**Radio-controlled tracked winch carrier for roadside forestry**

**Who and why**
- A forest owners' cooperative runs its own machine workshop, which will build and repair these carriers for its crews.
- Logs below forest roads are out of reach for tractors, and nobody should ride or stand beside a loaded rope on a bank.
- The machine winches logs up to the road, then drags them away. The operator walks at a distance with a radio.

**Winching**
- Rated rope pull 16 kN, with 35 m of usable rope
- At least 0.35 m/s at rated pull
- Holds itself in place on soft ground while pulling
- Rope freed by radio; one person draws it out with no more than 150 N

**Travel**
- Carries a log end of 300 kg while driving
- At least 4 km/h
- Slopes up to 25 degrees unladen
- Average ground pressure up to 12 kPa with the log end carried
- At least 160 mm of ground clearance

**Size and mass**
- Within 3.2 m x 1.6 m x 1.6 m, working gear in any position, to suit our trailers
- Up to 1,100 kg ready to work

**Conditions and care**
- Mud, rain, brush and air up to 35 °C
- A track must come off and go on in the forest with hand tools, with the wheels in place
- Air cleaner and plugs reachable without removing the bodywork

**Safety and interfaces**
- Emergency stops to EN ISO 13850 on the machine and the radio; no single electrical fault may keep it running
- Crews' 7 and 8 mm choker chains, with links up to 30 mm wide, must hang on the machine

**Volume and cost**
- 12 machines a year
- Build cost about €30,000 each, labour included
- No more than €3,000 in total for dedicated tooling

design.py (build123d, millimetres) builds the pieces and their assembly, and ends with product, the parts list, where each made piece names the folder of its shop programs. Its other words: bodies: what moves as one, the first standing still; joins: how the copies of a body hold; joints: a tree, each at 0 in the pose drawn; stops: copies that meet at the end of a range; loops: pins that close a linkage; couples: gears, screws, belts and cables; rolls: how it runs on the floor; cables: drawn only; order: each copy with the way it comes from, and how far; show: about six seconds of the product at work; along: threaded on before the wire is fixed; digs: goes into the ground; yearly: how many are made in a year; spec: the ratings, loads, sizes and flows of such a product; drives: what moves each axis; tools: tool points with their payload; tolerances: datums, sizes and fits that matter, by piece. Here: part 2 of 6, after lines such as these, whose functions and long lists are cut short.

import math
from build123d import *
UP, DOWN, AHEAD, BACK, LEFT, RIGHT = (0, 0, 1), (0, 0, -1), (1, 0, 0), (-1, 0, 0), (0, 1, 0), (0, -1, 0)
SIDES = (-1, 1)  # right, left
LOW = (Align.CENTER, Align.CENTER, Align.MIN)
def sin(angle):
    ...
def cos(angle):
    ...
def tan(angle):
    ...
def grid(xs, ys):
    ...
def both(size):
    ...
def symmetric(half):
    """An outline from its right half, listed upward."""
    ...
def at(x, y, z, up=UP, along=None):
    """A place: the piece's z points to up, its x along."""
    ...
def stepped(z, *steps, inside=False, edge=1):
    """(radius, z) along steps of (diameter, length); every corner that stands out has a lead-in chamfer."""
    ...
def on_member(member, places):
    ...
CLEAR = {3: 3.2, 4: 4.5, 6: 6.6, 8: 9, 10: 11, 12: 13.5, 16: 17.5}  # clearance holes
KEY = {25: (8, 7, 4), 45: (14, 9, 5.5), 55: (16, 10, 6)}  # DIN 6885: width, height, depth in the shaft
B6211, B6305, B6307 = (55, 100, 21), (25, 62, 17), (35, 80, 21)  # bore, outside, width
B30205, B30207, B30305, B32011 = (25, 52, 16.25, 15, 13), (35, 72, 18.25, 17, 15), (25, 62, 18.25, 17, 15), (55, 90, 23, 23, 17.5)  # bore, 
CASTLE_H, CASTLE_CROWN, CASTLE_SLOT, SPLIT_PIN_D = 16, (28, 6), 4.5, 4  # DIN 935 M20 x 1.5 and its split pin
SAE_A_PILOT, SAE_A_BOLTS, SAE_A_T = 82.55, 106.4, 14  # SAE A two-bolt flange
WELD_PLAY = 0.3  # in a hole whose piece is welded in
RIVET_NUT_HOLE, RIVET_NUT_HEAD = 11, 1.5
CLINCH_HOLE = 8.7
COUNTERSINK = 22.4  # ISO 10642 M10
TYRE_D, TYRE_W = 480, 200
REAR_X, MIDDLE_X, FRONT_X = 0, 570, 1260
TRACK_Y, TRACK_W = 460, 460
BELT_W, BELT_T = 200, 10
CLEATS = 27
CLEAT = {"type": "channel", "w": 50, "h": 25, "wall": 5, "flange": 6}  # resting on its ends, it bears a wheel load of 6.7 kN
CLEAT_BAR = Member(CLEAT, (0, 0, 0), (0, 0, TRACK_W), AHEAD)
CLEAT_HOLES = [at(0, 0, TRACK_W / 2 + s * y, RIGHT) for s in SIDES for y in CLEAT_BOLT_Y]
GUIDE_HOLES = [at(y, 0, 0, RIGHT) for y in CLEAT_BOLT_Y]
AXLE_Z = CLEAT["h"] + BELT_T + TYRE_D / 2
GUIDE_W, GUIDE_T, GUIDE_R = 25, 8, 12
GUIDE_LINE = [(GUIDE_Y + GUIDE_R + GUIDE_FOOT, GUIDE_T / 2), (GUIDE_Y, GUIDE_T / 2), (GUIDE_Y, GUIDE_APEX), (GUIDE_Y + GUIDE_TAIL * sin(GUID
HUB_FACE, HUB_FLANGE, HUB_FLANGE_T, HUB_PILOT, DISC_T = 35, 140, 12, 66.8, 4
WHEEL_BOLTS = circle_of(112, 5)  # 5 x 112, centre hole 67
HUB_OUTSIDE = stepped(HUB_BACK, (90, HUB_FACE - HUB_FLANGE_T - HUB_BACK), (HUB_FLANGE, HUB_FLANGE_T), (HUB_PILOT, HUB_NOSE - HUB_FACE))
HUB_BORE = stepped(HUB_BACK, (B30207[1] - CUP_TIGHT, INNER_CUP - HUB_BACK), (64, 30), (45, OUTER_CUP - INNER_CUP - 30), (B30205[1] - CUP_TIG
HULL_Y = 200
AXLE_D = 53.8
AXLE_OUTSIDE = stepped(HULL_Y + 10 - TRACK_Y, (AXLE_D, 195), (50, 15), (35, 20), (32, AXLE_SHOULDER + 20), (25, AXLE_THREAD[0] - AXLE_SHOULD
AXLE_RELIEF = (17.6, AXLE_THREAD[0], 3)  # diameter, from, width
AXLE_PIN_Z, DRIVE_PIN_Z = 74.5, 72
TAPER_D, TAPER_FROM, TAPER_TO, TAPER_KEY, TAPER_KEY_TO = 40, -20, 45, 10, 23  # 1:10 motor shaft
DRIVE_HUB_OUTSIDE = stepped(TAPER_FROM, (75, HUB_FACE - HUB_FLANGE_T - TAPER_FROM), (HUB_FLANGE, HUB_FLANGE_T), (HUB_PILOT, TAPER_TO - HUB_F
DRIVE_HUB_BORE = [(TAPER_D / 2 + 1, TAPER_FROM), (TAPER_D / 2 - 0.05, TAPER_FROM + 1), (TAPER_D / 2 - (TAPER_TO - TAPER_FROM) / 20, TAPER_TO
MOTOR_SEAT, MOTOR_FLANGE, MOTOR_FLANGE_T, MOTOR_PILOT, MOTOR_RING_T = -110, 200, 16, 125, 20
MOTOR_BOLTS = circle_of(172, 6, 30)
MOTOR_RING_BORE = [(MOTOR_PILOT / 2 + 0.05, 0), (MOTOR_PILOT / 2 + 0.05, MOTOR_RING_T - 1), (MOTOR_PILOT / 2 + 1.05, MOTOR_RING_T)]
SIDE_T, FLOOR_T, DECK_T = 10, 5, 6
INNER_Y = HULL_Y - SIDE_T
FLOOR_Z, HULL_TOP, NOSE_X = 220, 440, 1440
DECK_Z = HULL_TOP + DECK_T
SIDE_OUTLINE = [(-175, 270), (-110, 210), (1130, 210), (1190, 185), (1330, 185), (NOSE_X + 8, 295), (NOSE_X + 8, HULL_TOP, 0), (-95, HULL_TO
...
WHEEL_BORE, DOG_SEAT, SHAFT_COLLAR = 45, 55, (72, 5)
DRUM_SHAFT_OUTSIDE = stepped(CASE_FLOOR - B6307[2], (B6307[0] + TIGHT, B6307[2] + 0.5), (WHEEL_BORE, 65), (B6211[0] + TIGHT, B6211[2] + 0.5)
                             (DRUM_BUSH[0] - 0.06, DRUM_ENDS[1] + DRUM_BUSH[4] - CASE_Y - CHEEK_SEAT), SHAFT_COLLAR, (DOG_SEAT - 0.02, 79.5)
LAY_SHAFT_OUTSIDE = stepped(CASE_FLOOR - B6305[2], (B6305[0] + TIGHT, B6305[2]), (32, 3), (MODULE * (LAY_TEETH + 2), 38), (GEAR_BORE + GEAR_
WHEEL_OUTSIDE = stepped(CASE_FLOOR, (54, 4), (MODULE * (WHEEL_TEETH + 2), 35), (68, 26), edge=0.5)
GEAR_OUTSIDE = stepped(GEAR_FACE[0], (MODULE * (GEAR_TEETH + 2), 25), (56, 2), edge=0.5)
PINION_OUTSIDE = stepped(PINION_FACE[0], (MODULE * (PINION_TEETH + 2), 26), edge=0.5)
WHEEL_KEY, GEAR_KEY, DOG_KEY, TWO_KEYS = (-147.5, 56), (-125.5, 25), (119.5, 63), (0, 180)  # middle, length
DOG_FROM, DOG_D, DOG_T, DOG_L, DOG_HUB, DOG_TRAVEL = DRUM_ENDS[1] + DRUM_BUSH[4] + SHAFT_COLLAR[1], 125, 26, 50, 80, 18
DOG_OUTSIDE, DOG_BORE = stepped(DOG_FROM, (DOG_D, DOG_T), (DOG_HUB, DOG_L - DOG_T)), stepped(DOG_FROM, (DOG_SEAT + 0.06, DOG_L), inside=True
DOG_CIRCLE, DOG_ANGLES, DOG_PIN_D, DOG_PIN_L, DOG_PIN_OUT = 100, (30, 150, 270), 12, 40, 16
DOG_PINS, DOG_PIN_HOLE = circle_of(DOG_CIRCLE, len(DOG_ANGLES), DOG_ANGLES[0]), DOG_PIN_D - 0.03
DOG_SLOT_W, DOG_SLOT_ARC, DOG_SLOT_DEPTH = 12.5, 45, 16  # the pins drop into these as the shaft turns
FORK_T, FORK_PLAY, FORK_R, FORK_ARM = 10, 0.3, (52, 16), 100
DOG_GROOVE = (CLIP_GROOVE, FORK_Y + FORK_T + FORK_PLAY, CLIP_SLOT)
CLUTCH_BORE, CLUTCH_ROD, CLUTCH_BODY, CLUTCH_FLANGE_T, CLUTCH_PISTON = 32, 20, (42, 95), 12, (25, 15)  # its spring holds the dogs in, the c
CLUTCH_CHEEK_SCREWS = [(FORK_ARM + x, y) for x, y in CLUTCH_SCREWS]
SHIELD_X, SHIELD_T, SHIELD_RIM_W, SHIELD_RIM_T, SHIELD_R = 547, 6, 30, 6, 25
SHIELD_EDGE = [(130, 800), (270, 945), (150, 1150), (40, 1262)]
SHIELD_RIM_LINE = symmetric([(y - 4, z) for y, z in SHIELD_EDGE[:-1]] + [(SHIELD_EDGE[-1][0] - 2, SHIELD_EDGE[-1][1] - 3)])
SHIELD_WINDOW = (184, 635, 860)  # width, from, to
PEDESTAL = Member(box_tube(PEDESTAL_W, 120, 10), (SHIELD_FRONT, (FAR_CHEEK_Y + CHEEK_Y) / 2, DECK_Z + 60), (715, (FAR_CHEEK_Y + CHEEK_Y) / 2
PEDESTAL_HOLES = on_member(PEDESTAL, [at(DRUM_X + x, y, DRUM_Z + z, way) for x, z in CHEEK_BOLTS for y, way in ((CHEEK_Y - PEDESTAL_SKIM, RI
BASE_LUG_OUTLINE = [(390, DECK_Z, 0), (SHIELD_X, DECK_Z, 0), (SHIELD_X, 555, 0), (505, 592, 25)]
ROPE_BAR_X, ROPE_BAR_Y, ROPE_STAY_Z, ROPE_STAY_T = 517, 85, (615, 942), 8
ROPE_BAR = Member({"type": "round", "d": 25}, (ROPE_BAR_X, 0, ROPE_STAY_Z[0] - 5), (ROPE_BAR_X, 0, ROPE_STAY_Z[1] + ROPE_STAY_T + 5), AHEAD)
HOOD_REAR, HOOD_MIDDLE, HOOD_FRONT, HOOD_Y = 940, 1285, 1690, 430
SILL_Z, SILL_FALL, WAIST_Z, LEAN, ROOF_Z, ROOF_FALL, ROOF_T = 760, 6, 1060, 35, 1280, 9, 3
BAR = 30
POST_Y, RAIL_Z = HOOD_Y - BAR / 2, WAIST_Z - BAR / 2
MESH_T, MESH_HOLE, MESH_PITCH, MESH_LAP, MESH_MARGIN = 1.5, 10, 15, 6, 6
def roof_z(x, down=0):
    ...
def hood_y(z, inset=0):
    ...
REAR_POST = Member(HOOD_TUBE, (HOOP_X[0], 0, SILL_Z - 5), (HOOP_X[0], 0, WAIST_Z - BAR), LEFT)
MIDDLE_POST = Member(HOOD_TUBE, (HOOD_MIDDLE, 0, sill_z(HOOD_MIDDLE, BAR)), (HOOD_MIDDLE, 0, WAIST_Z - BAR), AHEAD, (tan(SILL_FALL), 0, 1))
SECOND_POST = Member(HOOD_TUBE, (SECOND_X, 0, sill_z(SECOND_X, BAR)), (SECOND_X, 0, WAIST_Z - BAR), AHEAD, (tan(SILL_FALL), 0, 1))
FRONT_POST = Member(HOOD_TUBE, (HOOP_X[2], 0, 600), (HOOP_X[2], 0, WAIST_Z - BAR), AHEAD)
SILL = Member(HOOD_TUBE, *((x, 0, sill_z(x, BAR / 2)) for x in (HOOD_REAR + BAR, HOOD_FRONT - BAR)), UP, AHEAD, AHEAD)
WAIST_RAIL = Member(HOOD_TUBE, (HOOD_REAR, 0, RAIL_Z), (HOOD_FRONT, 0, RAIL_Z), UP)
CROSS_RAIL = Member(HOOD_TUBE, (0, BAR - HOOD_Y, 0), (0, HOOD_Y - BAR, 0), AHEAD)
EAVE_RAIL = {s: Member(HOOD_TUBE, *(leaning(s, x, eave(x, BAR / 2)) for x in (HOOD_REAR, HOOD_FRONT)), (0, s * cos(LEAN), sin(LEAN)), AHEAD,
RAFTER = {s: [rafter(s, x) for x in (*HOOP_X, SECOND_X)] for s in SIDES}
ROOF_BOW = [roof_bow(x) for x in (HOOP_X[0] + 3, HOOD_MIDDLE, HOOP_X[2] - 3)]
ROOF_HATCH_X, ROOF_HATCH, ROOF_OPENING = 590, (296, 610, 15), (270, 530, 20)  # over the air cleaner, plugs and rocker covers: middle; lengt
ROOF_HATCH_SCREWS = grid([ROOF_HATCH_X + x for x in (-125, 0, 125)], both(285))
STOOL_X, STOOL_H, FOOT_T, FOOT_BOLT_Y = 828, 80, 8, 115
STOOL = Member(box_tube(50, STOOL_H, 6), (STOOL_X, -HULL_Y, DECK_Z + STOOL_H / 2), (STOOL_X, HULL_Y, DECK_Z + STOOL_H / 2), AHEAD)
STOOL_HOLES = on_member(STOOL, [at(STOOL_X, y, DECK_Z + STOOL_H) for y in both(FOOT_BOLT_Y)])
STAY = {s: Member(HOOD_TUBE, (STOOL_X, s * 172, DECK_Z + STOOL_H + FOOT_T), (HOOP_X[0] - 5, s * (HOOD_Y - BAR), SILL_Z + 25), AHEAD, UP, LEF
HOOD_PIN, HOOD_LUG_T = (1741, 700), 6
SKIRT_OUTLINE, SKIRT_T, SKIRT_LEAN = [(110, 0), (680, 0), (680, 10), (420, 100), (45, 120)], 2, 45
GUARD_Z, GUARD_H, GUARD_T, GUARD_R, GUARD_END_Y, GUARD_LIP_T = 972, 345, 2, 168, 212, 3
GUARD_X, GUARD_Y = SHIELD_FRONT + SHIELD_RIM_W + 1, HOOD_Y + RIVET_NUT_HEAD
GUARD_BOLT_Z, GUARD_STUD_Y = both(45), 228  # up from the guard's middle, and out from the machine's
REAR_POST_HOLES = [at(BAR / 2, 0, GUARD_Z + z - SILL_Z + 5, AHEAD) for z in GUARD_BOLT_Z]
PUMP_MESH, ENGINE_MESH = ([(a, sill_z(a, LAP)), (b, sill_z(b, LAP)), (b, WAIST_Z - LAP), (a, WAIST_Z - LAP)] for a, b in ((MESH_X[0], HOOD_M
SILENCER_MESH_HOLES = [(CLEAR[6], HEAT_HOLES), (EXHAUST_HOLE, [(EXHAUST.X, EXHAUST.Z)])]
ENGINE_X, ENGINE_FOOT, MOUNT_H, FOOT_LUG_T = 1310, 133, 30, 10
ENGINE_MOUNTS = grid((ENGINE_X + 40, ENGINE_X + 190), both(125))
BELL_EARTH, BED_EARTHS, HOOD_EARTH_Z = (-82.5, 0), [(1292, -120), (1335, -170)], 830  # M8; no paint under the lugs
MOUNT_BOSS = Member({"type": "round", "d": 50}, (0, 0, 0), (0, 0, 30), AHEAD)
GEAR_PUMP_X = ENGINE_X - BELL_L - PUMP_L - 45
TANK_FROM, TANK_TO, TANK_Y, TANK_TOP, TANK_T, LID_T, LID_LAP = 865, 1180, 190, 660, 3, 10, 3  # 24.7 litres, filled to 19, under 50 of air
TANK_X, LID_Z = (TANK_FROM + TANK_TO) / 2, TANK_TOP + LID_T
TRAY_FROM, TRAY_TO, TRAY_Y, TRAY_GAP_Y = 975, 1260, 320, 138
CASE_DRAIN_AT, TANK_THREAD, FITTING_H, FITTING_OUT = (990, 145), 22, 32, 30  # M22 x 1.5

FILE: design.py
VENT_AT, VENT_UP, VENT_OUT, LEVEL_AT, FLOAT_DOWN = (1020, -12), 20, 25, (1005, -88), 124  # near the middle, where the level changes least: both work on slopes of 30 degrees
TANK_PORTS = [CASE_DRAIN_AT, VENT_AT, LEVEL_AT]
CHARGE_AT, CHARGE_THREAD, CHARGE_D, CHARGE_UP, CHARGE_OUT = (1082, -140), 26, 27, 28, 26  # M26 x 1.5 and DN 19: 0.65 m/s
DIP_L = 195  # of both suction tubes
SUCTION_AT, SUCTION_D, SUCTION_UP, SUCTION_OUT, SUCTION_SCREWS, INLET_OUT = (1138, -110), 42, 36, 45, grid(both(34), (0,)), 40  # DN 32: 0.75 m/s
FILTER_AT, FILTER_TURN, FILTER_BOWL, FILTER_PORT, FILTER_SCREWS = (915, 135), 225, 66, (58, 62), grid((0,), both(45))
TANK_FLANGE_T = 8  # of the filter and the suction elbow
SUCTION, FILTER = Pos(*SUCTION_AT, LID_Z), Location((*FILTER_AT, LID_Z), FILTER_TURN)
LID_SCREWS = [tuple((place * Pos(*p)).position)[:2] for place, points in ((SUCTION, SUCTION_SCREWS), (FILTER, FILTER_SCREWS)) for p in points]
BAFFLE = (150, 170)  # from the rear wall: the returning oil goes round it
SUMP_X, SUMP_HOLE, SUMP_OUTSIDE, SUMP_FRAME_T, SUMP_COVER_T = 1085, (130, 210, 15), (180, 260, 20), 15, 10  # the tank is cleaned and drained from below
SUMP_SCREWS = grid(both(77), range(-111, 112, 74)) + grid((0,), both(117))
GASKET_SHEET, GASKET_T = 2, 1.6  # as cut, and as squeezed
PLUG_SEAL = (22, 27, 1.5)  # DIN 7603
STORE_L, STORE_W, BATTERY_H, FUEL_H = 207, 175, 175, 320  # battery and fuel tank
BATTERY_AT, BATTERY_POSTS, POST_H, FUSE_H = (1118, 228), grid(both(75), (-62,)), 18, 12  # plus, minus
FUEL_AT, FUEL_Z, FUEL_CAP, FUEL_SHIELD_T = (798, 298), 813, (-62, 48), 5  # outside the hood, behind the left guard and a steel wall, 0.4 m from the exhaust
FUEL_COCK, FUEL_COCK_TAIL = (111, 47, 295), 28  # at the top, on a dip tube, so that a broken hose drains nothing
FUEL_PASS, GROMMET = (FUEL_AT[1] + FUEL_COCK[1], 868), (10, 14, 18, 15.6, 2)  # the hose goes through the wall above the tray; bore, hole, flange, barb, their thickness
FUEL_TRAY_FROM, FUEL_TRAY_W, FUEL_TRAY_H, FUEL_TRAY_T = 660, 190, 120, 3  # open at the rear, so that what is spilt runs off away from the engine
FUEL_INLET, GOVERNOR_PLUG = (180, -60, 230), (120, 260, 110)
STRAP_W, STRAP_T, STRAP_R, STRAP_BOLT, STRAP_PLAY = 30, 2, 4, 120, 0.4
STRAP_PAD, STRAP_GAP = (180, STRAP_W, 10), 7  # sponge rubber, and what it is squeezed to
BATTERY_STOP = (120, 25, 3)  # one stands on the tray at each side of the battery
STRAP_HOLES = [(x, 0, STRAP_T) for x in both(STRAP_BOLT)]
BATTERY_BOLTS, FUEL_BOLTS = ([(x + dx, y) for dx in both(STRAP_BOLT)] for x, y in (BATTERY_AT, FUEL_AT))
COOLER_AT, COOLER_CORE, COOLER_FOOT, COOLER_FAN = (1468, 294), (300, 64, 380), grid(both(168), both(18)), (280, 25, 48)  # fan: diameter, depth of its shroud and of its motor
COOLER_IN, COOLER_OUT = (-110, 0, COOLER_CORE[2] + 20), (-COOLER_CORE[0] / 2 - 20, 0, COOLER_CORE[2] - 60)
COOLER_BOLTS = [(COOLER_AT[0] + x, COOLER_AT[1] + y) for x, y in COOLER_FOOT]
VALVE_BOLTS, VALVE_PORTS, VALVE_PORT_X, ROOF_HOLE = grid((90, 300), both(28)), grid((-45, 0, 45), (80, 30)), 20, (395, 0)
ROOF_WINDOW, ROOF_HOLE_Y = (44, 94, 15), 18  # for the return hose and the valves' harness

# Controls, on the shelf over the winch
SHELF_Z, SHELF_T, SHELF_Y, SHELF_DROP, SHELF_BOLT_Y = 1078, 3, 175, 50, 120
SHELF_REAR, SHELF_FRONT = GUARD_X, HOOD_REAR - RIVET_NUT_HEAD
SHELF_BOLTS = grid(both(SHELF_BOLT_Y), (RAIL_Z,))
SHIELD_BOLTS = grid(both(GUARD_STUD_Y), (GUARD_Z,)) + SHELF_BOLTS
REAR_RAIL_HOLES = on_member(CROSS_RAIL, [at(-BAR / 2, y, 0, BACK) for y, _ in SHELF_BOLTS])
HOSE_WINDOW, FEED_WINDOW, SOCKET_WINDOW = ((652, 0), (100, 150, 10)), ((GEAR_PUMP_X, -10), (46, 46, 10)), ((815, 66), (190, 28, 10))  # middle; length, width, radius
RECEIVER_AT, RECEIVER, ACCUMULATOR_AT = (835, -125), (95, 90, 160), (735, -115)
RECEIVER_SCREWS, ACCUMULATOR_SCREWS = grid(both(32), (0,)), grid((0,), both(22))
BREATHER_AT, BREATHER_TAIL = (908, -62), 30  # the oil tank's, 0.4 m above it
BOX_AT, BOX, BOX_WALL, BOX_LID_T = (815, 110), (200, 120, 62), 3, 4
BOX_SCREWS, BOX_LID_SCREWS = grid(both(60), (20,)), grid(both(93), both(53))
SOCKETS, SOCKET_FLANGE, SOCKET_TAIL, PLUG_L = grid(range(-75, 76, 25), (-44,)), 4, 15, 46  # sockets in M16 x 1.5 holes
PUMP_SOCKET, PUMP_SOCKET_D, PUMP_SOCKET_L = SOCKETS[4], 16, 8  # M16 x 0.75, IEC 61076-2-106
M12_SOCKETS = [p for p in SOCKETS if p != PUMP_SOCKET]
PLUG_OUTSIDE = [(10, 0), (10, 12), (9, 12), (9, 34), (7, 36), (6, PLUG_L)]
TERMINAL_Y, TERMINAL_UP = -12, 5  # the contacts of the board's plugs
BOARD, BOARD_Y, BOARD_Z, BOARD_T, BOARD_SCREWS = (170, 84), 12, 14, 1.6, grid((-80, 0, 80), both(37))


# ---------------------------------------------------------------- shapes that several pieces share


def outline(corners, r=0):
    """A face with straight sides; a corner is rounded by r, or by a third number of its own."""
    with BuildSketch() as face:
        Polygon(*[c[:2] for c in corners], align=None)
        for corner in corners:
            if radius := corner[2] if len(corner) > 2 else r:
                fillet(face.vertices().sort_by_distance((*corner[:2], 0))[0], radius)
    return face.sketch


def strip(line, t, r):
    """The section of sheet t thick along a middle line, bent with the inside radius r."""
    points = [Vector(p) for p in line]
    ways = [(b - a).normalized() for a, b in zip(points, points[1:])]
    sides = {1: [], -1: []}
    for p, a, b in zip(points, [ways[0], *ways], [*ways, ways[-1]]):
        for side, corners in sides.items():
            q, turn = p + Vector(UP).cross(a + b) * (side * t / 2 / (1 + a.dot(b))), side * a.cross(b).Z
            corners.append((q.X, q.Y, 0 if abs(turn) < 1e-6 else r if turn > 0 else r + t))
    return outline(sides[1] + sides[-1][::-1])


def belt_arcs(a, big, b, small):
    """Three points on each of two arcs, about a and b, that their tangents join; anticlockwise."""
    way, swing = math.degrees(math.atan2(b[1] - a[1], b[0] - a[0])), math.degrees(math.acos((big - small) / math.dist(a, b)))
    return [[(c[0] + r * cos(way + turn), c[1] + r * sin(way + turn)) for turn in turns] for c, r, turns in ((b, small, (-swing, 0, swing)), (a, big, (swing, 180, -swing)))]


def belt_face(a, big, b, small):
    first, second = belt_arcs(a, big, b, small)
    with BuildSketch() as face:
        with BuildLine():
            ThreePointArc(*first)
            Line(first[-1], second[0])
            ThreePointArc(*second)
            Line(second[-1], first[0])
        make_face()
    return face.sketch


def half_section(outside, bore=None):
    """The face that is revolved about z."""
    return Plane.XZ * outline([*outside, *reversed(bore or [(0, outside[0][1]), (0, outside[-1][1])])])


def circles(d, points):
    """Holes in the sketch that is open."""
    with Locations(*points):
        Circle(d / 2, mode=Mode.SUBTRACT)


def bores(d, places, depth):
    """Holes in the part that is open, each going down from its place."""
    with Locations(*places):
        Cylinder(d / 2, depth, align=(Align.CENTER, Align.CENTER, Align.MAX), mode=Mode.SUBTRACT)


def rod(d, start, way, length, mode=Mode.ADD):
    with Locations(at(*start, way)):
        Cylinder(d / 2, length, align=LOW, mode=mode)


def block(xs, ys, zs, r=0, mode=Mode.ADD):
    """A box between these limits, with its upright edges rounded."""
    extrude(Plane.XY.offset(zs[0]) * outline([(xs[0], ys[0]), (xs[1], ys[0]), (xs[1], ys[1]), (xs[0], ys[1])], r), zs[1] - zs[0], UP, mode=mode)


def groove(d, start, width):
    revolve(half_section([(d, start), (d, start + width)], [(d / 2, start), (d / 2, start + width)]), Axis.Z, mode=Mode.SUBTRACT)


def keyway_depth(d):
    """From the axis to the floor of a hub's keyway."""
    return d / 2 + KEY[d][1] - KEY[d][2] + 0.3


def keyway(width, to, angles=(0,)):
    with Locations(*[Rot(0, 0, a) for a in angles]):
        Box(to, width, 1000, align=(Align.MIN, Align.CENTER, Align.CENTER), mode=Mode.SUBTRACT)


def key_place(d, middle, angle=0):
    return Rot(0, 0, angle) * at(d / 2 - KEY[d][2], 0, middle, AHEAD, UP)


def key_face(d, length):
    with BuildSketch() as face:
        SlotOverall(length, KEY[d][0])
    return face.sketch


def tooth_gaps(teeth):
    """What the hob takes from a blank; a tooth stands on x."""
    pitch = MODULE * teeth / 2
    base, root, tip = pitch * cos(PRESSURE_ANGLE), pitch - 1.25 * MODULE, pitch + MODULE + 0.3
    involute = lambda r: math.tan(math.acos(min(base / r, 1))) - math.acos(min(base / r, 1))
    half = lambda r: (math.pi * MODULE + 2 * BACKLASH) / (4 * pitch) - involute(pitch) + involute(r)
    foot = root + ROOT_R
    point = lambda r, a: (r * math.cos(a), r * math.sin(a))
    with BuildSketch() as gap:
        with BuildLine():
            floor = [point(root, s * (half(foot) - 0.8 * ROOT_R / root)) for s in SIDES]
            for s, corner in zip(SIDES, floor):
                for low, high in ((foot, pitch), (pitch, tip)):
                    ThreePointArc(*[point(r, s * half(r)) for r in (low, (low + high) / 2, high)])
                SagittaArc(corner, point(foot, s * half(foot)), s * 0.12 * ROOT_R)
            Line(*floor)
            Line(point(tip, -half(tip)), point(tip, half(tip)))
        make_face()
    return [Rot(0, 0, 360 * (k + 0.5) / teeth) * gap.face() for k in range(teeth)]


def hob(teeth, face):
    extrude([Pos(0, 0, face[0]) * gap for gap in tooth_gaps(teeth)], face[1] - face[0], UP, mode=Mode.SUBTRACT)


def stock_face(section):
    with BuildSketch() as face:
        kind, wall = section["type"], section.get("wall")
        if kind == "box":
            RectangleRounded(section["w"], section["h"], section["r"])
            RectangleRounded(section["w"] - 2 * wall, section["h"] - 2 * wall, section["r"] - wall, mode=Mode.SUBTRACT)
        elif kind == "channel":
            Rectangle(section["w"], section["h"], align=(Align.CENTER, Align.MIN))
            with Locations((0, wall)):
                Rectangle(section["w"] - 2 * section.get("flange", wall), section["h"], align=(Align.CENTER, Align.MIN), mode=Mode.SUBTRACT)
        else:
            Circle(section["d"] / 2)
            if wall:
                Circle(section["d"] / 2 - wall, mode=Mode.SUBTRACT)
    return face.sketch


def sawn(member, d=0, holes=(), depth=0):
    """A member as it comes off the saw, along z, and the holes that go into it."""
    with BuildPart() as bar:
        extrude(stock_face(member.section), member.length + 200, UP, both=True)
        split(bisect_by=Plane((0, 0, 0), z_dir=member.cuts[0]), keep=Keep.TOP)
        split(bisect_by=Plane((0, 0, member.length), z_dir=member.cuts[1]), keep=Keep.BOTTOM)
        if holes:
            bores(d, holes, depth)
    return bar.part


# ---------------------------------------------------------------- hull


def make_side_plate():
    with BuildPart() as plate:
        with BuildSketch():
            add(outline(SIDE_OUTLINE, 20))
            circles(PIVOT_BOSS_D + WELD_PLAY, [(PIVOT_X, PIVOT_Z)])
            circles(AXLE_PIPE["d"] + WELD_PLAY, [(MIDDLE_X, AXLE_Z)])
            circles(MOTOR_HOLE, [(FRONT_X, AXLE_Z + MOTOR_HOLE_UP)])
            with Locations(*[(REAR_X + x + (SLIDE_TRAVEL - SLIDE_SPARE) / 2, AXLE_Z + z) for x, z in SLIDE_BOLTS]):
                SlotOverall(SLIDE_TRAVEL + SLIDE_SPARE + 12.5, 12.5, mode=Mode.SUBTRACT)  # for the tension slide's bolts
        extrude(amount=SIDE_T)
    return plate.part


def make_floor():
    with BuildPart() as floor:
        extrude(strip(FLOOR_LINE, FLOOR_T, 10), INNER_Y, UP, both=True)
        with BuildSketch(Plane((BELLY_X, FLOOR_Z, 0), x_dir=AHEAD, z_dir=LEFT)):
            RectangleRounded(*BELLY_HOLE)
            with Locations(*BELLY_BOLTS):
                Circle(CLEAR[10] / 2)
        extrude(amount=FLOOR_T, mode=Mode.SUBTRACT)
    return floor.part


def make_belly_bar():
    with BuildPart() as bar:
        with BuildSketch():
            RectangleRounded(*BELLY_BAR[:2], 5)
            circles(10, grid(BELLY_BOLT_X, (0,)))
        extrude(amount=BELLY_BAR[2])
    return bar.part


def make_belly_plate():
    with BuildPart() as plate:
        with BuildSketch():
            RectangleRounded(*BELLY_PLATE)
            circles(CLEAR[10], BELLY_BOLTS)
        extrude(amount=FLOOR_T)
    return plate.part


def make_bulkhead():
    with BuildPart() as plate:
        with BuildSketch():
            add(outline(symmetric([(INNER_Y, FLOOR_Z + FLOOR_T), (INNER_Y, HULL_TOP)]), 12))
            with Locations(*grid(both(BULKHEAD_TAB_Y), (HULL_TOP,))):
                Rectangle(BULKHEAD_TAB, DECK_T)
            with Locations((0, (FLOOR_Z + HULL_TOP) / 2)):
                SlotOverall(240, 100, mode=Mode.SUBTRACT)
        extrude(amount=FLOOR_T)
    return plate.part


def make_deck():
    with BuildPart() as deck:
        with BuildSketch():
            add(outline([(DECK_FROM, -HULL_Y), (NOSE_X, -HULL_Y), (NOSE_X, HULL_Y), (DECK_FROM, HULL_Y)], 5))
            for middle, sizes in (HAND_HOLE, ((SUMP_X, 0), SUMP_HOLE), ((HATCH_X, 0), HATCH)):
                with Locations(middle):
                    RectangleRounded(*sizes, mode=Mode.SUBTRACT)
            with Locations(*grid([x + FLOOR_T / 2 for x in BULKHEAD_X], both(BULKHEAD_TAB_Y))):
                RectangleRounded(*DECK_SLOT, mode=Mode.SUBTRACT)
        extrude(amount=DECK_T)
    return deck.part


def make_axle_tube():
    return sawn(AXLE_TUBE)


def make_motor_tube():
    return sawn(MOTOR_TUBE)


def make_motor_ring():
    with BuildPart() as ring:
        Cylinder(MOTOR_FLANGE / 2, MOTOR_RING_T, align=LOW)
        revolve(half_section(MOTOR_RING_BORE), Axis.Z, mode=Mode.SUBTRACT)
        bores(12, [(*p, MOTOR_RING_T) for p in MOTOR_BOLTS], MOTOR_RING_T)
    return ring.part


def make_pivot_boss():
    with BuildPart() as boss:
        revolve(half_section(PIVOT_BOSS_OUTSIDE, PIVOT_BOSS_BORE), Axis.Z)
        bores(6, [(*p, PIVOT_FACE) for p in RETAINER_SCREWS], RETAINER_TAP)
    return boss.part


def jack_lug(root, hole):
    with BuildPart() as lug:
        with BuildSketch():
            add(outline([(root, -JACK_LUG_H / 2, 0), (22, -JACK_LUG_H / 2), (22, JACK_LUG_H / 2), (root, JACK_LUG_H / 2, 0)], 12))
            circles(hole, [(0, 0)])
        extrude(amount=JACK_LUG_T)
    return lug.part


def make_jack_lug():
    return jack_lug(HULL_Y - JACK_Y, 16.5)


def make_slide_lug():
    return jack_lug(HULL_Y + SLIDE_T - JACK_Y, 16)


def make_tension_slide():
    with BuildPart() as slide:
        with BuildSketch():
            add(outline([(SLIDE_REAR, SLIDE_LOW), (SLIDE_FRONT, SLIDE_LOW), (SLIDE_FRONT, SLIDE_HIGH), (SLIDE_REAR, SLIDE_HIGH)], 10))
            with Locations((PIVOT_X - REAR_X, PIVOT_Z - AXLE_Z)):
                SlotCenterToCenter(2 * SLIDE_SPARE, SLIDE_NOTCH, mode=Mode.SUBTRACT)
            circles(AXLE_D + WELD_PLAY, [(0, 0)])
            circles(12, SLIDE_BOLTS)
        extrude(amount=SLIDE_T)
    return slide.part


def make_axle_sleeve():
    return sawn(AXLE_SLEEVE)


def make_front_bracket():
    with BuildPart() as bracket:
        with BuildSketch():
            add(outline(BRACKET_OUTLINE))
            circles(12, [HOOD_PIN])
        extrude(amount=BRACKET_T)
    return bracket.part


def make_right_nose_strut():
    return sawn(NOSE_STRUT[-1])


def make_left_nose_strut():
    return sawn(NOSE_STRUT[1])


def make_nose_bar():
    return sawn(NOSE_BAR)


def make_tow_lug():
    with BuildPart() as lug:
        with BuildSketch():
            add(outline(TOW_OUTLINE, 8))
            circles(20, [TOW_EYE])
        extrude(amount=TOW_T)
    return lug.part


def make_bed_post():
    return sawn(BED_POST)


def make_engine_bed():
    with BuildPart() as bed:
        with BuildSketch():
            add(outline(BED_OUTLINE, 15))
            with Locations((ENGINE_X + 140, 0)):
                RectangleRounded(200, 170, 30, mode=Mode.SUBTRACT)  # to drain the sump
            circles(CLEAR[10], ENGINE_MOUNTS)
            circles(8, COOLER_BOLTS + BED_EARTHS)
        extrude(amount=BED_T)
    return bed.part


def make_pedestal():
    with BuildPart() as tube:
        add(sawn(PEDESTAL, CLEAR[16], PEDESTAL_HOLES, 15))
        Box(FAR_CHEEK_Y - CHEEK_Y, PEDESTAL_W, PEDESTAL.length, align=LOW, mode=Mode.INTERSECT)
    return tube.part


def make_nut_plate():
    with BuildPart() as plate:
        with BuildSketch():
            add(outline(NUT_PLATE, 5))
            circles(16, CHEEK_BOLTS)
        extrude(amount=NUT_PLATE_T)
    return plate.part


def make_hood_stool():
    return sawn(STOOL, CLEAR[10], STOOL_HOLES, 10)


def make_shield():
    with BuildPart() as shield:
        with BuildSketch():
            add(outline(symmetric([(SHIELD_EDGE[0][0], DECK_Z, 0), *SHIELD_EDGE]), SHIELD_R))
            with Locations((0, SHIELD_WINDOW[1])):
                RectangleRounded(SHIELD_WINDOW[0], SHIELD_WINDOW[2] - SHIELD_WINDOW[1], 5, align=(Align.CENTER, Align.MIN), mode=Mode.SUBTRACT)
            circles(CLEAR[8], SHIELD_BOLTS)
        extrude(amount=SHIELD_T)
    return shield.part


def make_shield_rim():
    with BuildPart() as rim:
        extrude(strip(SHIELD_RIM_LINE, SHIELD_RIM_T, SHIELD_R - SHIELD_RIM_T), SHIELD_RIM_W / 2, UP, both=True)
    return rim.part


def make_rope_stay():
    with BuildPart() as stay:
        with BuildSketch():
            add(outline([(SHIELD_X - ROPE_BAR_X, -ROPE_BAR_Y - 22, 0), (SHIELD_X - ROPE_BAR_X, ROPE_BAR_Y + 22, 0), (-22, ROPE_BAR_Y + 22), (-22, -ROPE_BAR_Y - 22)], 20))
            circles(ROPE_BAR.section["d"] + WELD_PLAY, grid((0,), both(ROPE_BAR_Y)))
        extrude(amount=ROPE_STAY_T)
    return stay.part


def make_rope_bar():
    return sawn(ROPE_BAR)


def make_base_lug():
    with BuildPart() as lug:
        with BuildSketch():
            add(outline(BASE_LUG_OUTLINE))
            circles(PIN_D + 0.2, [(RAM_BASE.X, RAM_BASE.Z)])
        extrude(amount=LUG_T)
    return lug.part


def make_tank_wall():
    """Half the oil tank's wall, about the tank's middle; the deck is its floor."""
    x, y = (TANK_TO - TANK_FROM - TANK_T) / 2, TANK_Y - TANK_T / 2
    with BuildPart() as wall:
        extrude(strip([(-x - TANK_T / 2, -y), (x, -y), (x, y - TANK_T / 2)], TANK_T, 5), TANK_TOP - DECK_Z, UP)
    return wall.part


def make_tank_baffle():
    with BuildPart() as baffle:
        with BuildSketch():
            Rectangle(*BAFFLE, align=Align.MIN)
        extrude(amount=TANK_T)
    return baffle.part

def make_tank_lid():
    """It reaches out to the left as the battery's tray."""
    rear, front, y = TANK_FROM - LID_LAP, TANK_TO + LID_LAP, TANK_Y + LID_LAP
    with BuildPart() as lid:
        with BuildSketch():
            add(outline([(rear, -y), (front, -y), (front, TRAY_GAP_Y), (TRAY_TO, TRAY_GAP_Y), (TRAY_TO, TRAY_Y), (TRAY_FROM, TRAY_Y), (TRAY_FROM, y), (rear, y)], 10))
            circles(TANK_THREAD, TANK_PORTS)
            circles(CHARGE_THREAD, [CHARGE_AT])
            circles(SUCTION_D + 1, [SUCTION_AT])
            circles(FILTER_BOWL + 1, [FILTER_AT])
            circles(8, BATTERY_BOLTS + LID_SCREWS)
        extrude(amount=LID_T)
    return lid.part


def sump_ring(holes, thickness):
    with BuildPart() as ring:
        with BuildSketch():
            RectangleRounded(*SUMP_OUTSIDE)
            RectangleRounded(*SUMP_HOLE, mode=Mode.SUBTRACT)
            circles(holes, SUMP_SCREWS)
        extrude(amount=thickness)
    return ring.part


def make_sump_frame():
    return sump_ring(8, SUMP_FRAME_T)


def make_sump_gasket():
    return sump_ring(CLEAR[8], GASKET_SHEET)


def make_sump_cover():
    with BuildPart() as cover:
        with BuildSketch():
            RectangleRounded(*SUMP_OUTSIDE)
            circles(CLEAR[8], SUMP_SCREWS)
            circles(TANK_THREAD, [(0, 0)])
        extrude(amount=SUMP_COVER_T)
    return cover.part


def make_mount_boss():
    return sawn(MOUNT_BOSS, 10, [(0, 0, MOUNT_BOSS.length)], MOUNT_BOSS.length)


# ---------------------------------------------------------------- axles, hubs and tracks


def make_stub_axle():
    with BuildPart() as axle:
        revolve(half_section(AXLE_OUTSIDE), Axis.Z)
        groove(*AXLE_RELIEF)
        bores(SPLIT_PIN_D, [at(10, 0, AXLE_PIN_Z, AHEAD)], 20)
    return axle.part


def make_free_hub():
    with BuildPart() as hub:
        revolve(half_section(HUB_OUTSIDE, HUB_BORE), Axis.Z)
        bores(12, [(*p, HUB_FACE) for p in WHEEL_BOLTS], HUB_FLANGE_T)
    return hub.part


def make_drive_hub():
    with BuildPart() as hub:
        revolve(half_section(DRIVE_HUB_OUTSIDE, DRIVE_HUB_BORE), Axis.Z)
        keyway(TAPER_KEY, TAPER_KEY_TO)
        bores(12, [(*p, HUB_FACE) for p in WHEEL_BOLTS], HUB_FLANGE_T)
    return hub.part


def make_cleat():
    return sawn(CLEAT_BAR, CLEAR[8], CLEAT_HOLES, CLEAT["wall"])


def make_guide():
    """A hoop of flat bar: its foot backs the belt, its upright runs along the tyre's wall."""
    with BuildPart() as guide:
        extrude(strip(GUIDE_LINE, GUIDE_T, GUIDE_R - GUIDE_T / 2), GUIDE_W / 2, UP, both=True)
        bores(8, GUIDE_HOLES, GUIDE_T)
    return guide.part


def cleat_frames():
    """For each cleat: the point on the belt's middle line, from the rear axle, and the way out. The first stands ahead of the front wheel."""
    r, span = (TYRE_D + BELT_T) / 2, FRONT_X - REAR_X
    quarter, frames = math.pi * r / 2, []
    for k in range(CLEATS):
        run = (4 * quarter + 2 * span) * min(k, CLEATS - k) / CLEATS
        straight = min(max(run - quarter, 0), span)
        if abs(run - quarter - straight) < CLEAT["w"] / 2:  # the ground presses it flat
            straight = run - quarter
        angle = 90 * (run - straight) / quarter * (1 if 2 * k < CLEATS else -1)
        frames.append((Vector(span - straight + r * cos(angle), 0, r * sin(angle)), Vector(cos(angle), 0, sin(angle))))
    return frames


CLEAT_FRAMES = cleat_frames()


def on_track(s, frame, out, y):
    return Vector(REAR_X, s * TRACK_Y + y, AXLE_Z) + frame[0] + frame[1] * out


# ---------------------------------------------------------------- blade and fairlead


def make_blade_face():
    with BuildPart() as skin:
        extrude(strip([(BLADE_FRONT, BLADE_TOP - BLADE_T / 2), (BLADE_REAR + BLADE_T / 2, BLADE_TOP - BLADE_T / 2), (BLADE_REAR + BLADE_T / 2, BLADE_TIP + 50)], BLADE_T, 8), SKIN_Y, UP, both=True)
        with BuildSketch(Plane((POST_X, BLADE_TOP, 0), x_dir=AHEAD, z_dir=RIGHT)):
            RectangleRounded(POST.section["w"] + WELD_PLAY, POST.section["h"] + WELD_PLAY, POST.section["r"])
            with Locations(*[(CHAIN_X - POST_X, s * (y + CHAIN_SLOT_L / 2)) for s in SIDES for y in CHAIN_EYE_Y]):
                SlotOverall(CHAIN_SLOT_L, CHAIN_SLOT, rotation=90)
            with Locations(*[(CHAIN_X - POST_X, s * y) for s in SIDES for y in CHAIN_EYE_Y]):
                Circle(CHAIN_EYE / 2)
        extrude(amount=BLADE_T, mode=Mode.SUBTRACT)
    return skin.part


def make_blade_back():
    x = BLADE_FRONT - BLADE_T / 2
    end = EDGE_X + EDGE_T + BLADE_T / 2 * sin(WEDGE)
    foot, out = Vector(end, BLADE_KNEE - (x - end) * tan(WEDGE)), Vector(sin(WEDGE), -cos(WEDGE))
    drain = foot + Vector(cos(WEDGE), sin(WEDGE)) * DRAIN_UP + out * BLADE_T / 2
    with BuildPart() as skin:
        extrude(strip([(x, BLADE_TOP - BLADE_T), (x, BLADE_KNEE), foot], BLADE_T, 8), SKIN_Y, UP, both=True)
        with BuildSketch(Plane((BLADE_FRONT, ARM_FOOT.Z, 0), x_dir=UP, z_dir=BACK)):
            with Locations(*[(s * y, 0) for s in SIDES for y in RIB_Y]):
                RectangleRounded(*RIB_SLOT)
        extrude(amount=BLADE_T, mode=Mode.SUBTRACT)
        bores(DRAIN_D, [at(drain.X, drain.Y, z, out, UP) for z in both(DRAIN_Y)], BLADE_T)
    return skin.part


def make_blade_edge():
    with BuildPart() as edge:
        with BuildSketch():
            Rectangle(2 * SKIN_Y, EDGE_H, align=(Align.CENTER, Align.MIN))
        extrude(amount=EDGE_T)
        chamfer(edge.edges().filter_by(Axis.X).group_by(Axis.Y)[0].sort_by(Axis.Z)[-1], EDGE_T - EDGE_LAND)
    return edge.part


def make_blade_end():
    with BuildPart() as end:
        with BuildSketch():
            add(outline([(BLADE_REAR, BLADE_KNEE), (BLADE_FRONT, BLADE_KNEE), (BLADE_FRONT, BLADE_TOP), (BLADE_REAR, BLADE_TOP, 10)]))
        extrude(amount=BLADE_T)
    return end.part


def make_blade_toe():
    with BuildPart() as toe:
        with BuildSketch():
            Polygon((BLADE_REAR, BLADE_KNEE), (BLADE_REAR + 3, BLADE_TIP + 8), (BLADE_REAR + 20, BLADE_TIP + 8), (BLADE_FRONT, BLADE_KNEE), align=None)
        extrude(amount=TOE_T)
    return toe.part


def make_blade_rib():
    with BuildPart() as rib:
        with BuildSketch():
            add(outline([(EDGE_X, BLADE_KNEE + 10), (BLADE_FRONT - BLADE_T, BLADE_KNEE + 10), (BLADE_FRONT - BLADE_T, BLADE_TOP - BLADE_T), (EDGE_X, BLADE_TOP - BLADE_T, 12)]))
            with Locations((BLADE_FRONT - BLADE_T / 2, ARM_FOOT.Z)):
                Rectangle(BLADE_T, RIB_TAB)
        extrude(amount=RIB_T)
    return rib.part


def make_arm():
    return sawn(ARM)


def make_arm_leg():
    return sawn(ARM_LEG)


def make_pivot_beam():
    return sawn(PIVOT_BEAM)


def make_cross_tube():
    return sawn(CROSS_TUBE)


def make_arm_boss():
    with BuildPart() as boss:
        revolve(half_section(ARM_BOSS_OUTSIDE, ARM_BOSS_BORE), Axis.Z)
    return boss.part


def make_rod_lug():
    root, tip = ROD_LUG_R
    with BuildPart() as lug:
        with BuildSketch():
            add(belt_face((0, 0), root, (ROD_LUG_L, 0), tip))
            circles(CROSS_TUBE.section["d"] + WELD_PLAY, [(0, 0)])
            circles(PIN_D + 0.2, [(ROD_LUG_L, 0)])
        extrude(amount=LUG_T)
    return lug.part


def make_ram_spacer():
    return sawn(RAM_SPACER)


def pin_outside(d, grip):
    """A pin about the middle of its grip; it ends just short, so that its end washer draws it tight."""
    return stepped(-grip / 2 - PIN_HEAD_T, (d + 10, PIN_HEAD_T), (d - PIN_FIT[d], grip - PIN_SHORT))


def pin(d, grip):
    with BuildPart() as shaft:
        revolve(half_section(pin_outside(d, grip)), Axis.Z)
        bores(12, [(0, 0, grip / 2 - PIN_SHORT)], PIN_TAP)
    return shaft.part


def make_pivot_pin():
    with BuildPart() as shaft:
        revolve(Rot(0, 0, 180) * half_section(PIVOT_PIN_OUTSIDE), Axis.Z)
        for z, width in PIVOT_SLOTS:
            block((-PIN_D, -PIVOT_SLOT_FLOOR), both(PIN_D), (z - width / 2, z + width / 2), mode=Mode.SUBTRACT)
    return shaft.part


def make_pin_retainer():
    """About the pin's axis."""
    with BuildPart() as plate:
        with BuildSketch():
            with Locations((-PIVOT_SLOT_FLOOR - RETAINER_PLAY, 0)):
                RectangleRounded(*RETAINER[:2], 3, align=(Align.MAX, Align.CENTER))
            circles(CLEAR[6], RETAINER_SCREWS)
        extrude(amount=RETAINER[2])
    return plate.part


def make_base_pin():
    return pin(PIN_D, BASE_GRIP)


def make_rod_pin():
    return pin(PIN_D, ROD_GRIP)


def make_sheave_pin():
    return pin(B30305[0], SHEAVE_GRIP)


def make_sheave_spacer():
    with BuildPart() as spacer:
        revolve(half_section(SHEAVE_SPACER_OUTSIDE, SHEAVE_SPACER_BORE), Axis.Z)
    return spacer.part


def make_sheave_collar():
    """It clamps a cone, and the seal's lips run on it."""
    with BuildPart() as collar:
        revolve(half_section(SHEAVE_COLLAR_OUTSIDE, SHEAVE_COLLAR_BORE), Axis.Z)
    return collar.part


def make_fairlead_post():
    return sawn(POST, SWIVEL_BOSS_D + WELD_PLAY, [at(POST.section["w"] / 2, 0, ROPE_Z - POST_FOOT, AHEAD)], POST.section["w"])


def make_post_cap():
    with BuildPart() as cap:
        with BuildSketch():
            RectangleRounded(*POST_CAP[:2], 8)
        extrude(amount=POST_CAP[2])
    return cap.part


def make_swivel_boss():
    with BuildPart() as boss:
        revolve(half_section(SWIVEL_BOSS_OUTSIDE, SWIVEL_BOSS_BORE), Axis.Z)
        bores(8, [(*p, SWIVEL_FRONT) for p in KEEPER_BOLTS], KEEPER_TAP)
    return boss.part


def make_spindle():
    with BuildPart() as spindle:
        revolve(half_section(SPINDLE_OUTSIDE, SPINDLE_BORE), Axis.Z)
        groove(*SPINDLE_RELIEF)
    return spindle.part


def make_keeper_ring():
    """It closes the swivel's bearings, and is the rope's mouth toward the drum."""
    with BuildPart() as ring:
        with BuildSketch(Plane.XZ):
            with BuildLine():
                Polyline(*reversed(KEEPER_BORE), *KEEPER_OUTSIDE, (TRUMPET_MOUTH, KEEPER_TO))
                RadiusArc(KEEPER_BORE[-1], (TRUMPET_MOUTH, KEEPER_TO), TRUMPET_R)
            make_face()
        revolve(axis=Axis.Z)
        bores(CLEAR[8], [(*p, KEEPER_TO) for p in KEEPER_BOLTS], KEEPER_T)
    return ring.part


def make_fairlead_head():
    """Rolled over the rope, with a cheek hanging on each side of the sheave; z runs along the rope."""
    drop = ROPE_Z - SHEAVE_Z
    with BuildPart() as head:
        with BuildSketch():
            with Locations((0, -HEAD_L / 2)):
                SlotCenterToCenter(HEAD_L, 2 * (HEAD_R + HEAD_T), rotation=90)
                SlotCenterToCenter(HEAD_L, 2 * HEAD_R, rotation=90, mode=Mode.SUBTRACT)
        extrude(amount=HEAD_L / 2, both=True)
        with BuildSketch(Plane.ZY):
            add(outline(symmetric([(HEAD_L / 2, -drop - HEAD_CHEEK, HEAD_CHEEK), (HEAD_L / 2, HEAD_CHEEK, 0)])))
            circles(SHEAVE_PIN_HOLE, [(0, -drop)])
            circles(ROLLER_BOSS_D + WELD_PLAY, [ROLLER_AT])
        extrude(amount=HEAD_L, both=True, mode=Mode.INTERSECT)
    return head.part


def make_roller_boss():
    with BuildPart() as boss:
        revolve(half_section(ROLLER_BOSS_OUTSIDE, ROLLER_BOSS_BORE), Axis.Z)
    return boss.part


def make_cross_roller():
    with BuildPart() as roller:
        revolve(half_section(ROLLER_OUTSIDE, ROLLER_BORE), Axis.Z)
    return roller.part


def make_sheave():
    with BuildPart() as sheave:
        revolve(half_section(SHEAVE_OUTSIDE, SHEAVE_BORE), Axis.Z)
    return sheave.part


# ---------------------------------------------------------------- winch


def dowel_slot():
    with BuildSketch() as slot:
        with Locations(ON_DOWEL_SLOT):
            SlotOverall(*DOWEL_SLOT)
    return slot.sketch


def make_gear_case():
    """Its rim lies on z = 0, its closed side is up."""
    with BuildPart() as case:
        extrude(outline(CASE_OUTLINE, CASE_R), CASE_T, UP)
        fillet(case.edges().group_by(Axis.Z)[-1], CASE_EDGE_R)
        extrude(belt_face((0, 0), CASE_ROOM[0], PINION_AT, CASE_ROOM[1]), CASE_DEPTH, UP, mode=Mode.SUBTRACT)
        for (x, y), d, depth in CASE_SEATS:
            rod(d, (x, y, CASE_DEPTH), UP, depth, Mode.SUBTRACT)
        rod(B6305[1] - BEARING_RELIEF, (*LAY_AT, CASE_DEPTH), UP, B6305[2] + 1, Mode.SUBTRACT)
        rod(CAP_BORE, (0, 0, 0), UP, CASE_T, Mode.SUBTRACT)
        bores(10, [at(*p, 0, DOWN) for p in CASE_SCREWS], CASE_TAP)
        bores(DOWEL_D, [at(*CASE_DOWELS[0], 0, DOWN)], DOWEL_DEPTH)
        extrude(dowel_slot(), DOWEL_DEPTH, UP, mode=Mode.SUBTRACT)
    return case.part


def make_bearing_cap():
    with BuildPart() as cap:
        revolve(half_section(CAP_OUTSIDE), Axis.Z)
    return cap.part


def make_gear_cheek():
    """The drum's side lies on z = 0, the gear case goes on top."""
    with BuildPart() as cheek:
        with BuildSketch():
            add(outline(CHEEK_OUTLINE, CASE_R))
            circles(SAE_A_PILOT + 0.05, [PINION_AT])
            circles(12, WINCH_MOTOR_BOLTS)
            circles(DOWEL_D, CASE_DOWELS)
            circles(8, CASE_JACKS)
            circles(CLEAR[16], CHEEK_BOLTS)
        extrude(amount=CHEEK_T)
        for centre, d, relief in CHEEK_SEATS:
            bores(d, [(*centre, CHEEK_T)], CHEEK_SEAT)
            bores(round(d) - BEARING_RELIEF, [(*centre, CHEEK_T)], relief)
        bores(DRAG_POCKET[0], [at(*p, 0, DOWN) for p in DRAG_PADS], DRAG_POCKET[1])
        with Locations(*[at(*p, 0, DOWN) for p in CASE_SCREWS]):
            CounterSinkHole(CLEAR[10] / 2, COUNTERSINK / 2, counter_sink_angle=90)
    return cheek.part


def make_drag_pad():
    with BuildPart() as pad:
        revolve(half_section(DRAG_PAD_OUTSIDE), Axis.Z)
        bores(DRAG_RECESS[0], [(0, 0, DRAG_PAD[1])], DRAG_RECESS[1])
    return pad.part


def make_drag_spring():
    return make_ring(DRAG_SPRING_D - 2 * DRAG_WIRE, DRAG_SPRING_D, DRAG_FITTED)


def make_bearing_cheek():
    with BuildPart() as cheek:
        with BuildSketch():
            add(outline(FAR_CHEEK_OUTLINE, CASE_R))
            circles(DOG_SEAT + 9, [(0, 0)])
            circles(CLUTCH_ROD + 4, [(FORK_ARM, 0)])
            circles(8, CLUTCH_CHEEK_SCREWS)
            circles(12, FLANGE_UNIT_BOLTS)
            circles(CLEAR[16], CHEEK_BOLTS)
        extrude(amount=FAR_CHEEK_T)
    return cheek.part


def make_drum_shaft():
    with BuildPart() as shaft:
        revolve(half_section(DRUM_SHAFT_OUTSIDE), Axis.Z)
        for (d, (middle, length)), angle in grid(((WHEEL_BORE, WHEEL_KEY), (DOG_SEAT, DOG_KEY)), TWO_KEYS):
            extrude(key_place(d, middle, angle) * key_face(d, length), 10, mode=Mode.SUBTRACT)
    return shaft.part


def make_lay_shaft():
    with BuildPart() as shaft:
        revolve(half_section(LAY_SHAFT_OUTSIDE), Axis.Z)
        hob(LAY_TEETH, LAY_FACE)
        extrude(key_place(GEAR_BORE, GEAR_KEY[0]) * key_face(GEAR_BORE, GEAR_KEY[1]), 10, mode=Mode.SUBTRACT)
    return shaft.part


def gear_bore(outside, d):
    return stepped(outside[0][1], (d, outside[-1][1] - outside[0][1]), inside=True, edge=0.5)


def spur_gear(outside, d, teeth, face, keys=(0,)):
    with BuildPart() as gear:
        revolve(half_section(outside, gear_bore(outside, d)), Axis.Z)
        keyway(KEY[d][0], keyway_depth(d), keys)
        hob(teeth, face)
    return gear.part


def make_drum_wheel():
    return spur_gear(WHEEL_OUTSIDE, WHEEL_BORE, WHEEL_TEETH, WHEEL_FACE, TWO_KEYS)


def make_lay_gear():
    return spur_gear(GEAR_OUTSIDE, GEAR_BORE, GEAR_TEETH, GEAR_FACE)


def make_motor_pinion():
    return spur_gear(PINION_OUTSIDE, 25, PINION_TEETH, PINION_FACE)


def dog_slot(angle):
    """It trails its pin, which hauls on its leading end."""
    with BuildSketch() as slot:
        with BuildLine(mode=Mode.PRIVATE) as middle:
            CenterArc((0, 0), DOG_CIRCLE / 2, angle - DOG_SLOT_ARC, DOG_SLOT_ARC)
        SlotArc(middle.edge(), DOG_SLOT_W)
    return slot.sketch


def make_drum_core():
    with BuildPart() as core:
        revolve(half_section(DRUM_OUTSIDE, DRUM_BORE), Axis.Z)
        for angle in DOG_ANGLES:
            extrude(Pos(0, 0, DRUM_Y) * dog_slot(angle), DOG_SLOT_DEPTH, DOWN, mode=Mode.SUBTRACT)
    return core.part


def make_drum_flange():
    with BuildPart() as flange:
        with BuildSketch():
            Circle(DRUM_FLANGE / 2)
            circles(DRUM_STEP + WELD_PLAY, [(0, 0)])
            circles(ROPE_D + 3, [ROPE_ANCHOR])
            circles(6, ROPE_CLAMP_SCREWS)
        extrude(amount=DRUM_FLANGE_T)
    return flange.part


def make_rope_clamp():
    with BuildPart() as clamp:
        with BuildSketch():
            RectangleRounded(*ROPE_CLAMP[:2], 4)
            circles(CLEAR[6], ROPE_CLAMP_HOLES)
        extrude(amount=ROPE_CLAMP[2])
    return clamp.part

def make_dog_sleeve():
    """Drawn out along its keys, it frees the drum; under load its pins' friction is more than the cylinder pulls."""
    with BuildPart() as sleeve:
        revolve(half_section(DOG_OUTSIDE, DOG_BORE), Axis.Z)
        groove(*DOG_GROOVE)
        keyway(KEY[DOG_SEAT][0] + 0.1, keyway_depth(DOG_SEAT), TWO_KEYS)
        bores(DOG_PIN_HOLE, [(*p, DOG_FROM + DOG_T) for p in DOG_PINS], DOG_T)
    return sleeve.part


def make_clutch_fork():
    with BuildPart() as fork:
        with BuildSketch():
            add(belt_face((0, 0), FORK_R[0], (FORK_ARM, 0), FORK_R[1]))
            circles(DOG_HUB + 2 * FORK_PLAY, [(0, 0)])
            circles(12, [(FORK_ARM, 0)])
        extrude(amount=FORK_T)
    return fork.part


# ---------------------------------------------------------------- hood, guards and covers


def make_rear_post():
    return sawn(REAR_POST, RIVET_NUT_HOLE, REAR_POST_HOLES, 5)


def make_second_post():
    return sawn(SECOND_POST)


def make_middle_post():
    return sawn(MIDDLE_POST)


def make_front_post():
    return sawn(FRONT_POST)


def make_sill():
    return sawn(SILL)


def make_waist_rail():
    return sawn(WAIST_RAIL)


def make_cross_rail():
    return sawn(CROSS_RAIL)


def make_rear_rail():
    return sawn(CROSS_RAIL, RIVET_NUT_HOLE, REAR_RAIL_HOLES, 5)


def make_right_eave_rail():
    return sawn(EAVE_RAIL[-1])


def make_left_eave_rail():
    return sawn(EAVE_RAIL[1])


def make_right_rear_rafter():
    return sawn(RAFTER[-1][0])


def make_left_rear_rafter():
    return sawn(RAFTER[1][0])


def make_right_second_rafter():
    return sawn(RAFTER[-1][3])


def make_left_second_rafter():
    return sawn(RAFTER[1][3])


def make_right_middle_rafter():
    return sawn(RAFTER[-1][1])


def make_left_middle_rafter():
    return sawn(RAFTER[1][1])


def make_right_front_rafter():
    return sawn(RAFTER[-1][2])


def make_left_front_rafter():
    return sawn(RAFTER[1][2])


def make_rear_bow():
    return sawn(ROOF_BOW[0])


def make_middle_bow():
    return sawn(ROOF_BOW[1])


def make_front_bow():
    return sawn(ROOF_BOW[2])


def make_right_hood_stay():
    return sawn(STAY[-1])


def make_left_hood_stay():
    return sawn(STAY[1])


def make_hood_foot():
    with BuildPart() as foot:
        with BuildSketch():
            add(outline([(-25, -15), (25, -15), (25, 90), (-25, 90)], 5))
            circles(CLEAR[10], [(0, 0)])
        extrude(amount=FOOT_T)
    return foot.part


def make_hood_lug():
    x, z = HOOD_PIN
    with BuildPart() as lug:
        with BuildSketch():
            add(outline([(HOOD_FRONT, z - 18, 0), (x + 20, z - 18), (x + 20, z + 18), (HOOD_FRONT + 20, z + 18, 0), (HOOD_FRONT, z + 12, 0)], 15))
            circles(CLEAR[12], [HOOD_PIN])
        extrude(amount=HOOD_LUG_T)
    return lug.part


def make_roof():
    length = (HOOD_FRONT - HOOD_REAR) / cos(ROOF_FALL)
    rear, front = (hood_y(roof_z(x)) - 1 for x in (HOOD_REAR, HOOD_FRONT))
    with BuildPart() as roof:
        with BuildSketch():
            add(outline([(0, -rear), (length, -front), (length, front), (0, rear)], 5))
            circles(CLEAR[8], VALVE_BOLTS)
            circles(CLINCH_HOLE, ROOF_HATCH_SCREWS)
            for middle, sizes in ((ROOF_HOLE, ROOF_WINDOW), ((ROOF_HATCH_X, 0), ROOF_OPENING)):
                with Locations(middle):
                    RectangleRounded(*sizes, mode=Mode.SUBTRACT)
        extrude(amount=ROOF_T)
    return roof.part


def make_roof_hatch():
    with BuildPart() as hatch:
        with BuildSketch():
            with Locations((ROOF_HATCH_X, 0)):
                RectangleRounded(*ROOF_HATCH)
            circles(CLEAR[6], ROOF_HATCH_SCREWS)
        extrude(amount=ROOF_T)
    return hatch.part


def make_skirt():
    with BuildPart() as skirt:
        extrude(outline(SKIRT_OUTLINE, 3), SKIRT_T, UP)
    return skirt.part


def inside(corners, point, margin):
    """Whether a point lies so far inside a convex outline that runs anticlockwise."""
    return all((b[0] - a[0]) * (point[1] - a[1]) - (b[1] - a[1]) * (point[0] - a[0]) >= margin * math.dist(a, b) for a, b in zip(corners, [*corners[1:], corners[0]]))


def mesh_cells(corners, holes=()):
    """The middles of a panel's square holes, Qg 10-15."""
    first = MESH_MARGIN + MESH_HOLE / 2 + 0.5
    xs, ys = ([min(v) + first + MESH_PITCH * k for k in range(int((max(v) - min(v)) / MESH_PITCH))] for v in zip(*corners))
    fits = lambda x, y: all(inside(corners, (x + dx, y + dy), MESH_MARGIN) for dx, dy in grid(both(MESH_HOLE / 2), both(MESH_HOLE / 2)))
    return [p for p in grid(xs, ys) if fits(*p) and all(math.dist(p, q) > d / 2 + MESH_PITCH for d, points in holes for q in points)]


def mesh_panel(corners, holes=()):
    """Brushed after punching, which rounds the rim and every hole 0.2 for hands and paint; drawn square"""
    squares = [Wire.make_polygon([(x + dx, y + dy) for dx, dy in symmetric(grid((MESH_HOLE / 2,), both(MESH_HOLE / 2)))]) for x, y in mesh_cells(corners, holes)]
    rounds = [Wire.make_circle(d / 2, Plane((*p, 0))) for d, points in holes for p in points]
    with BuildPart() as panel:
        extrude(Face(Wire.make_polygon(corners), squares + rounds), MESH_T, UP, clean=False)
    return panel.part


def make_pump_mesh():
    return mesh_panel(PUMP_MESH)


def make_silencer_mesh():
    return mesh_panel(ENGINE_MESH, SILENCER_MESH_HOLES)
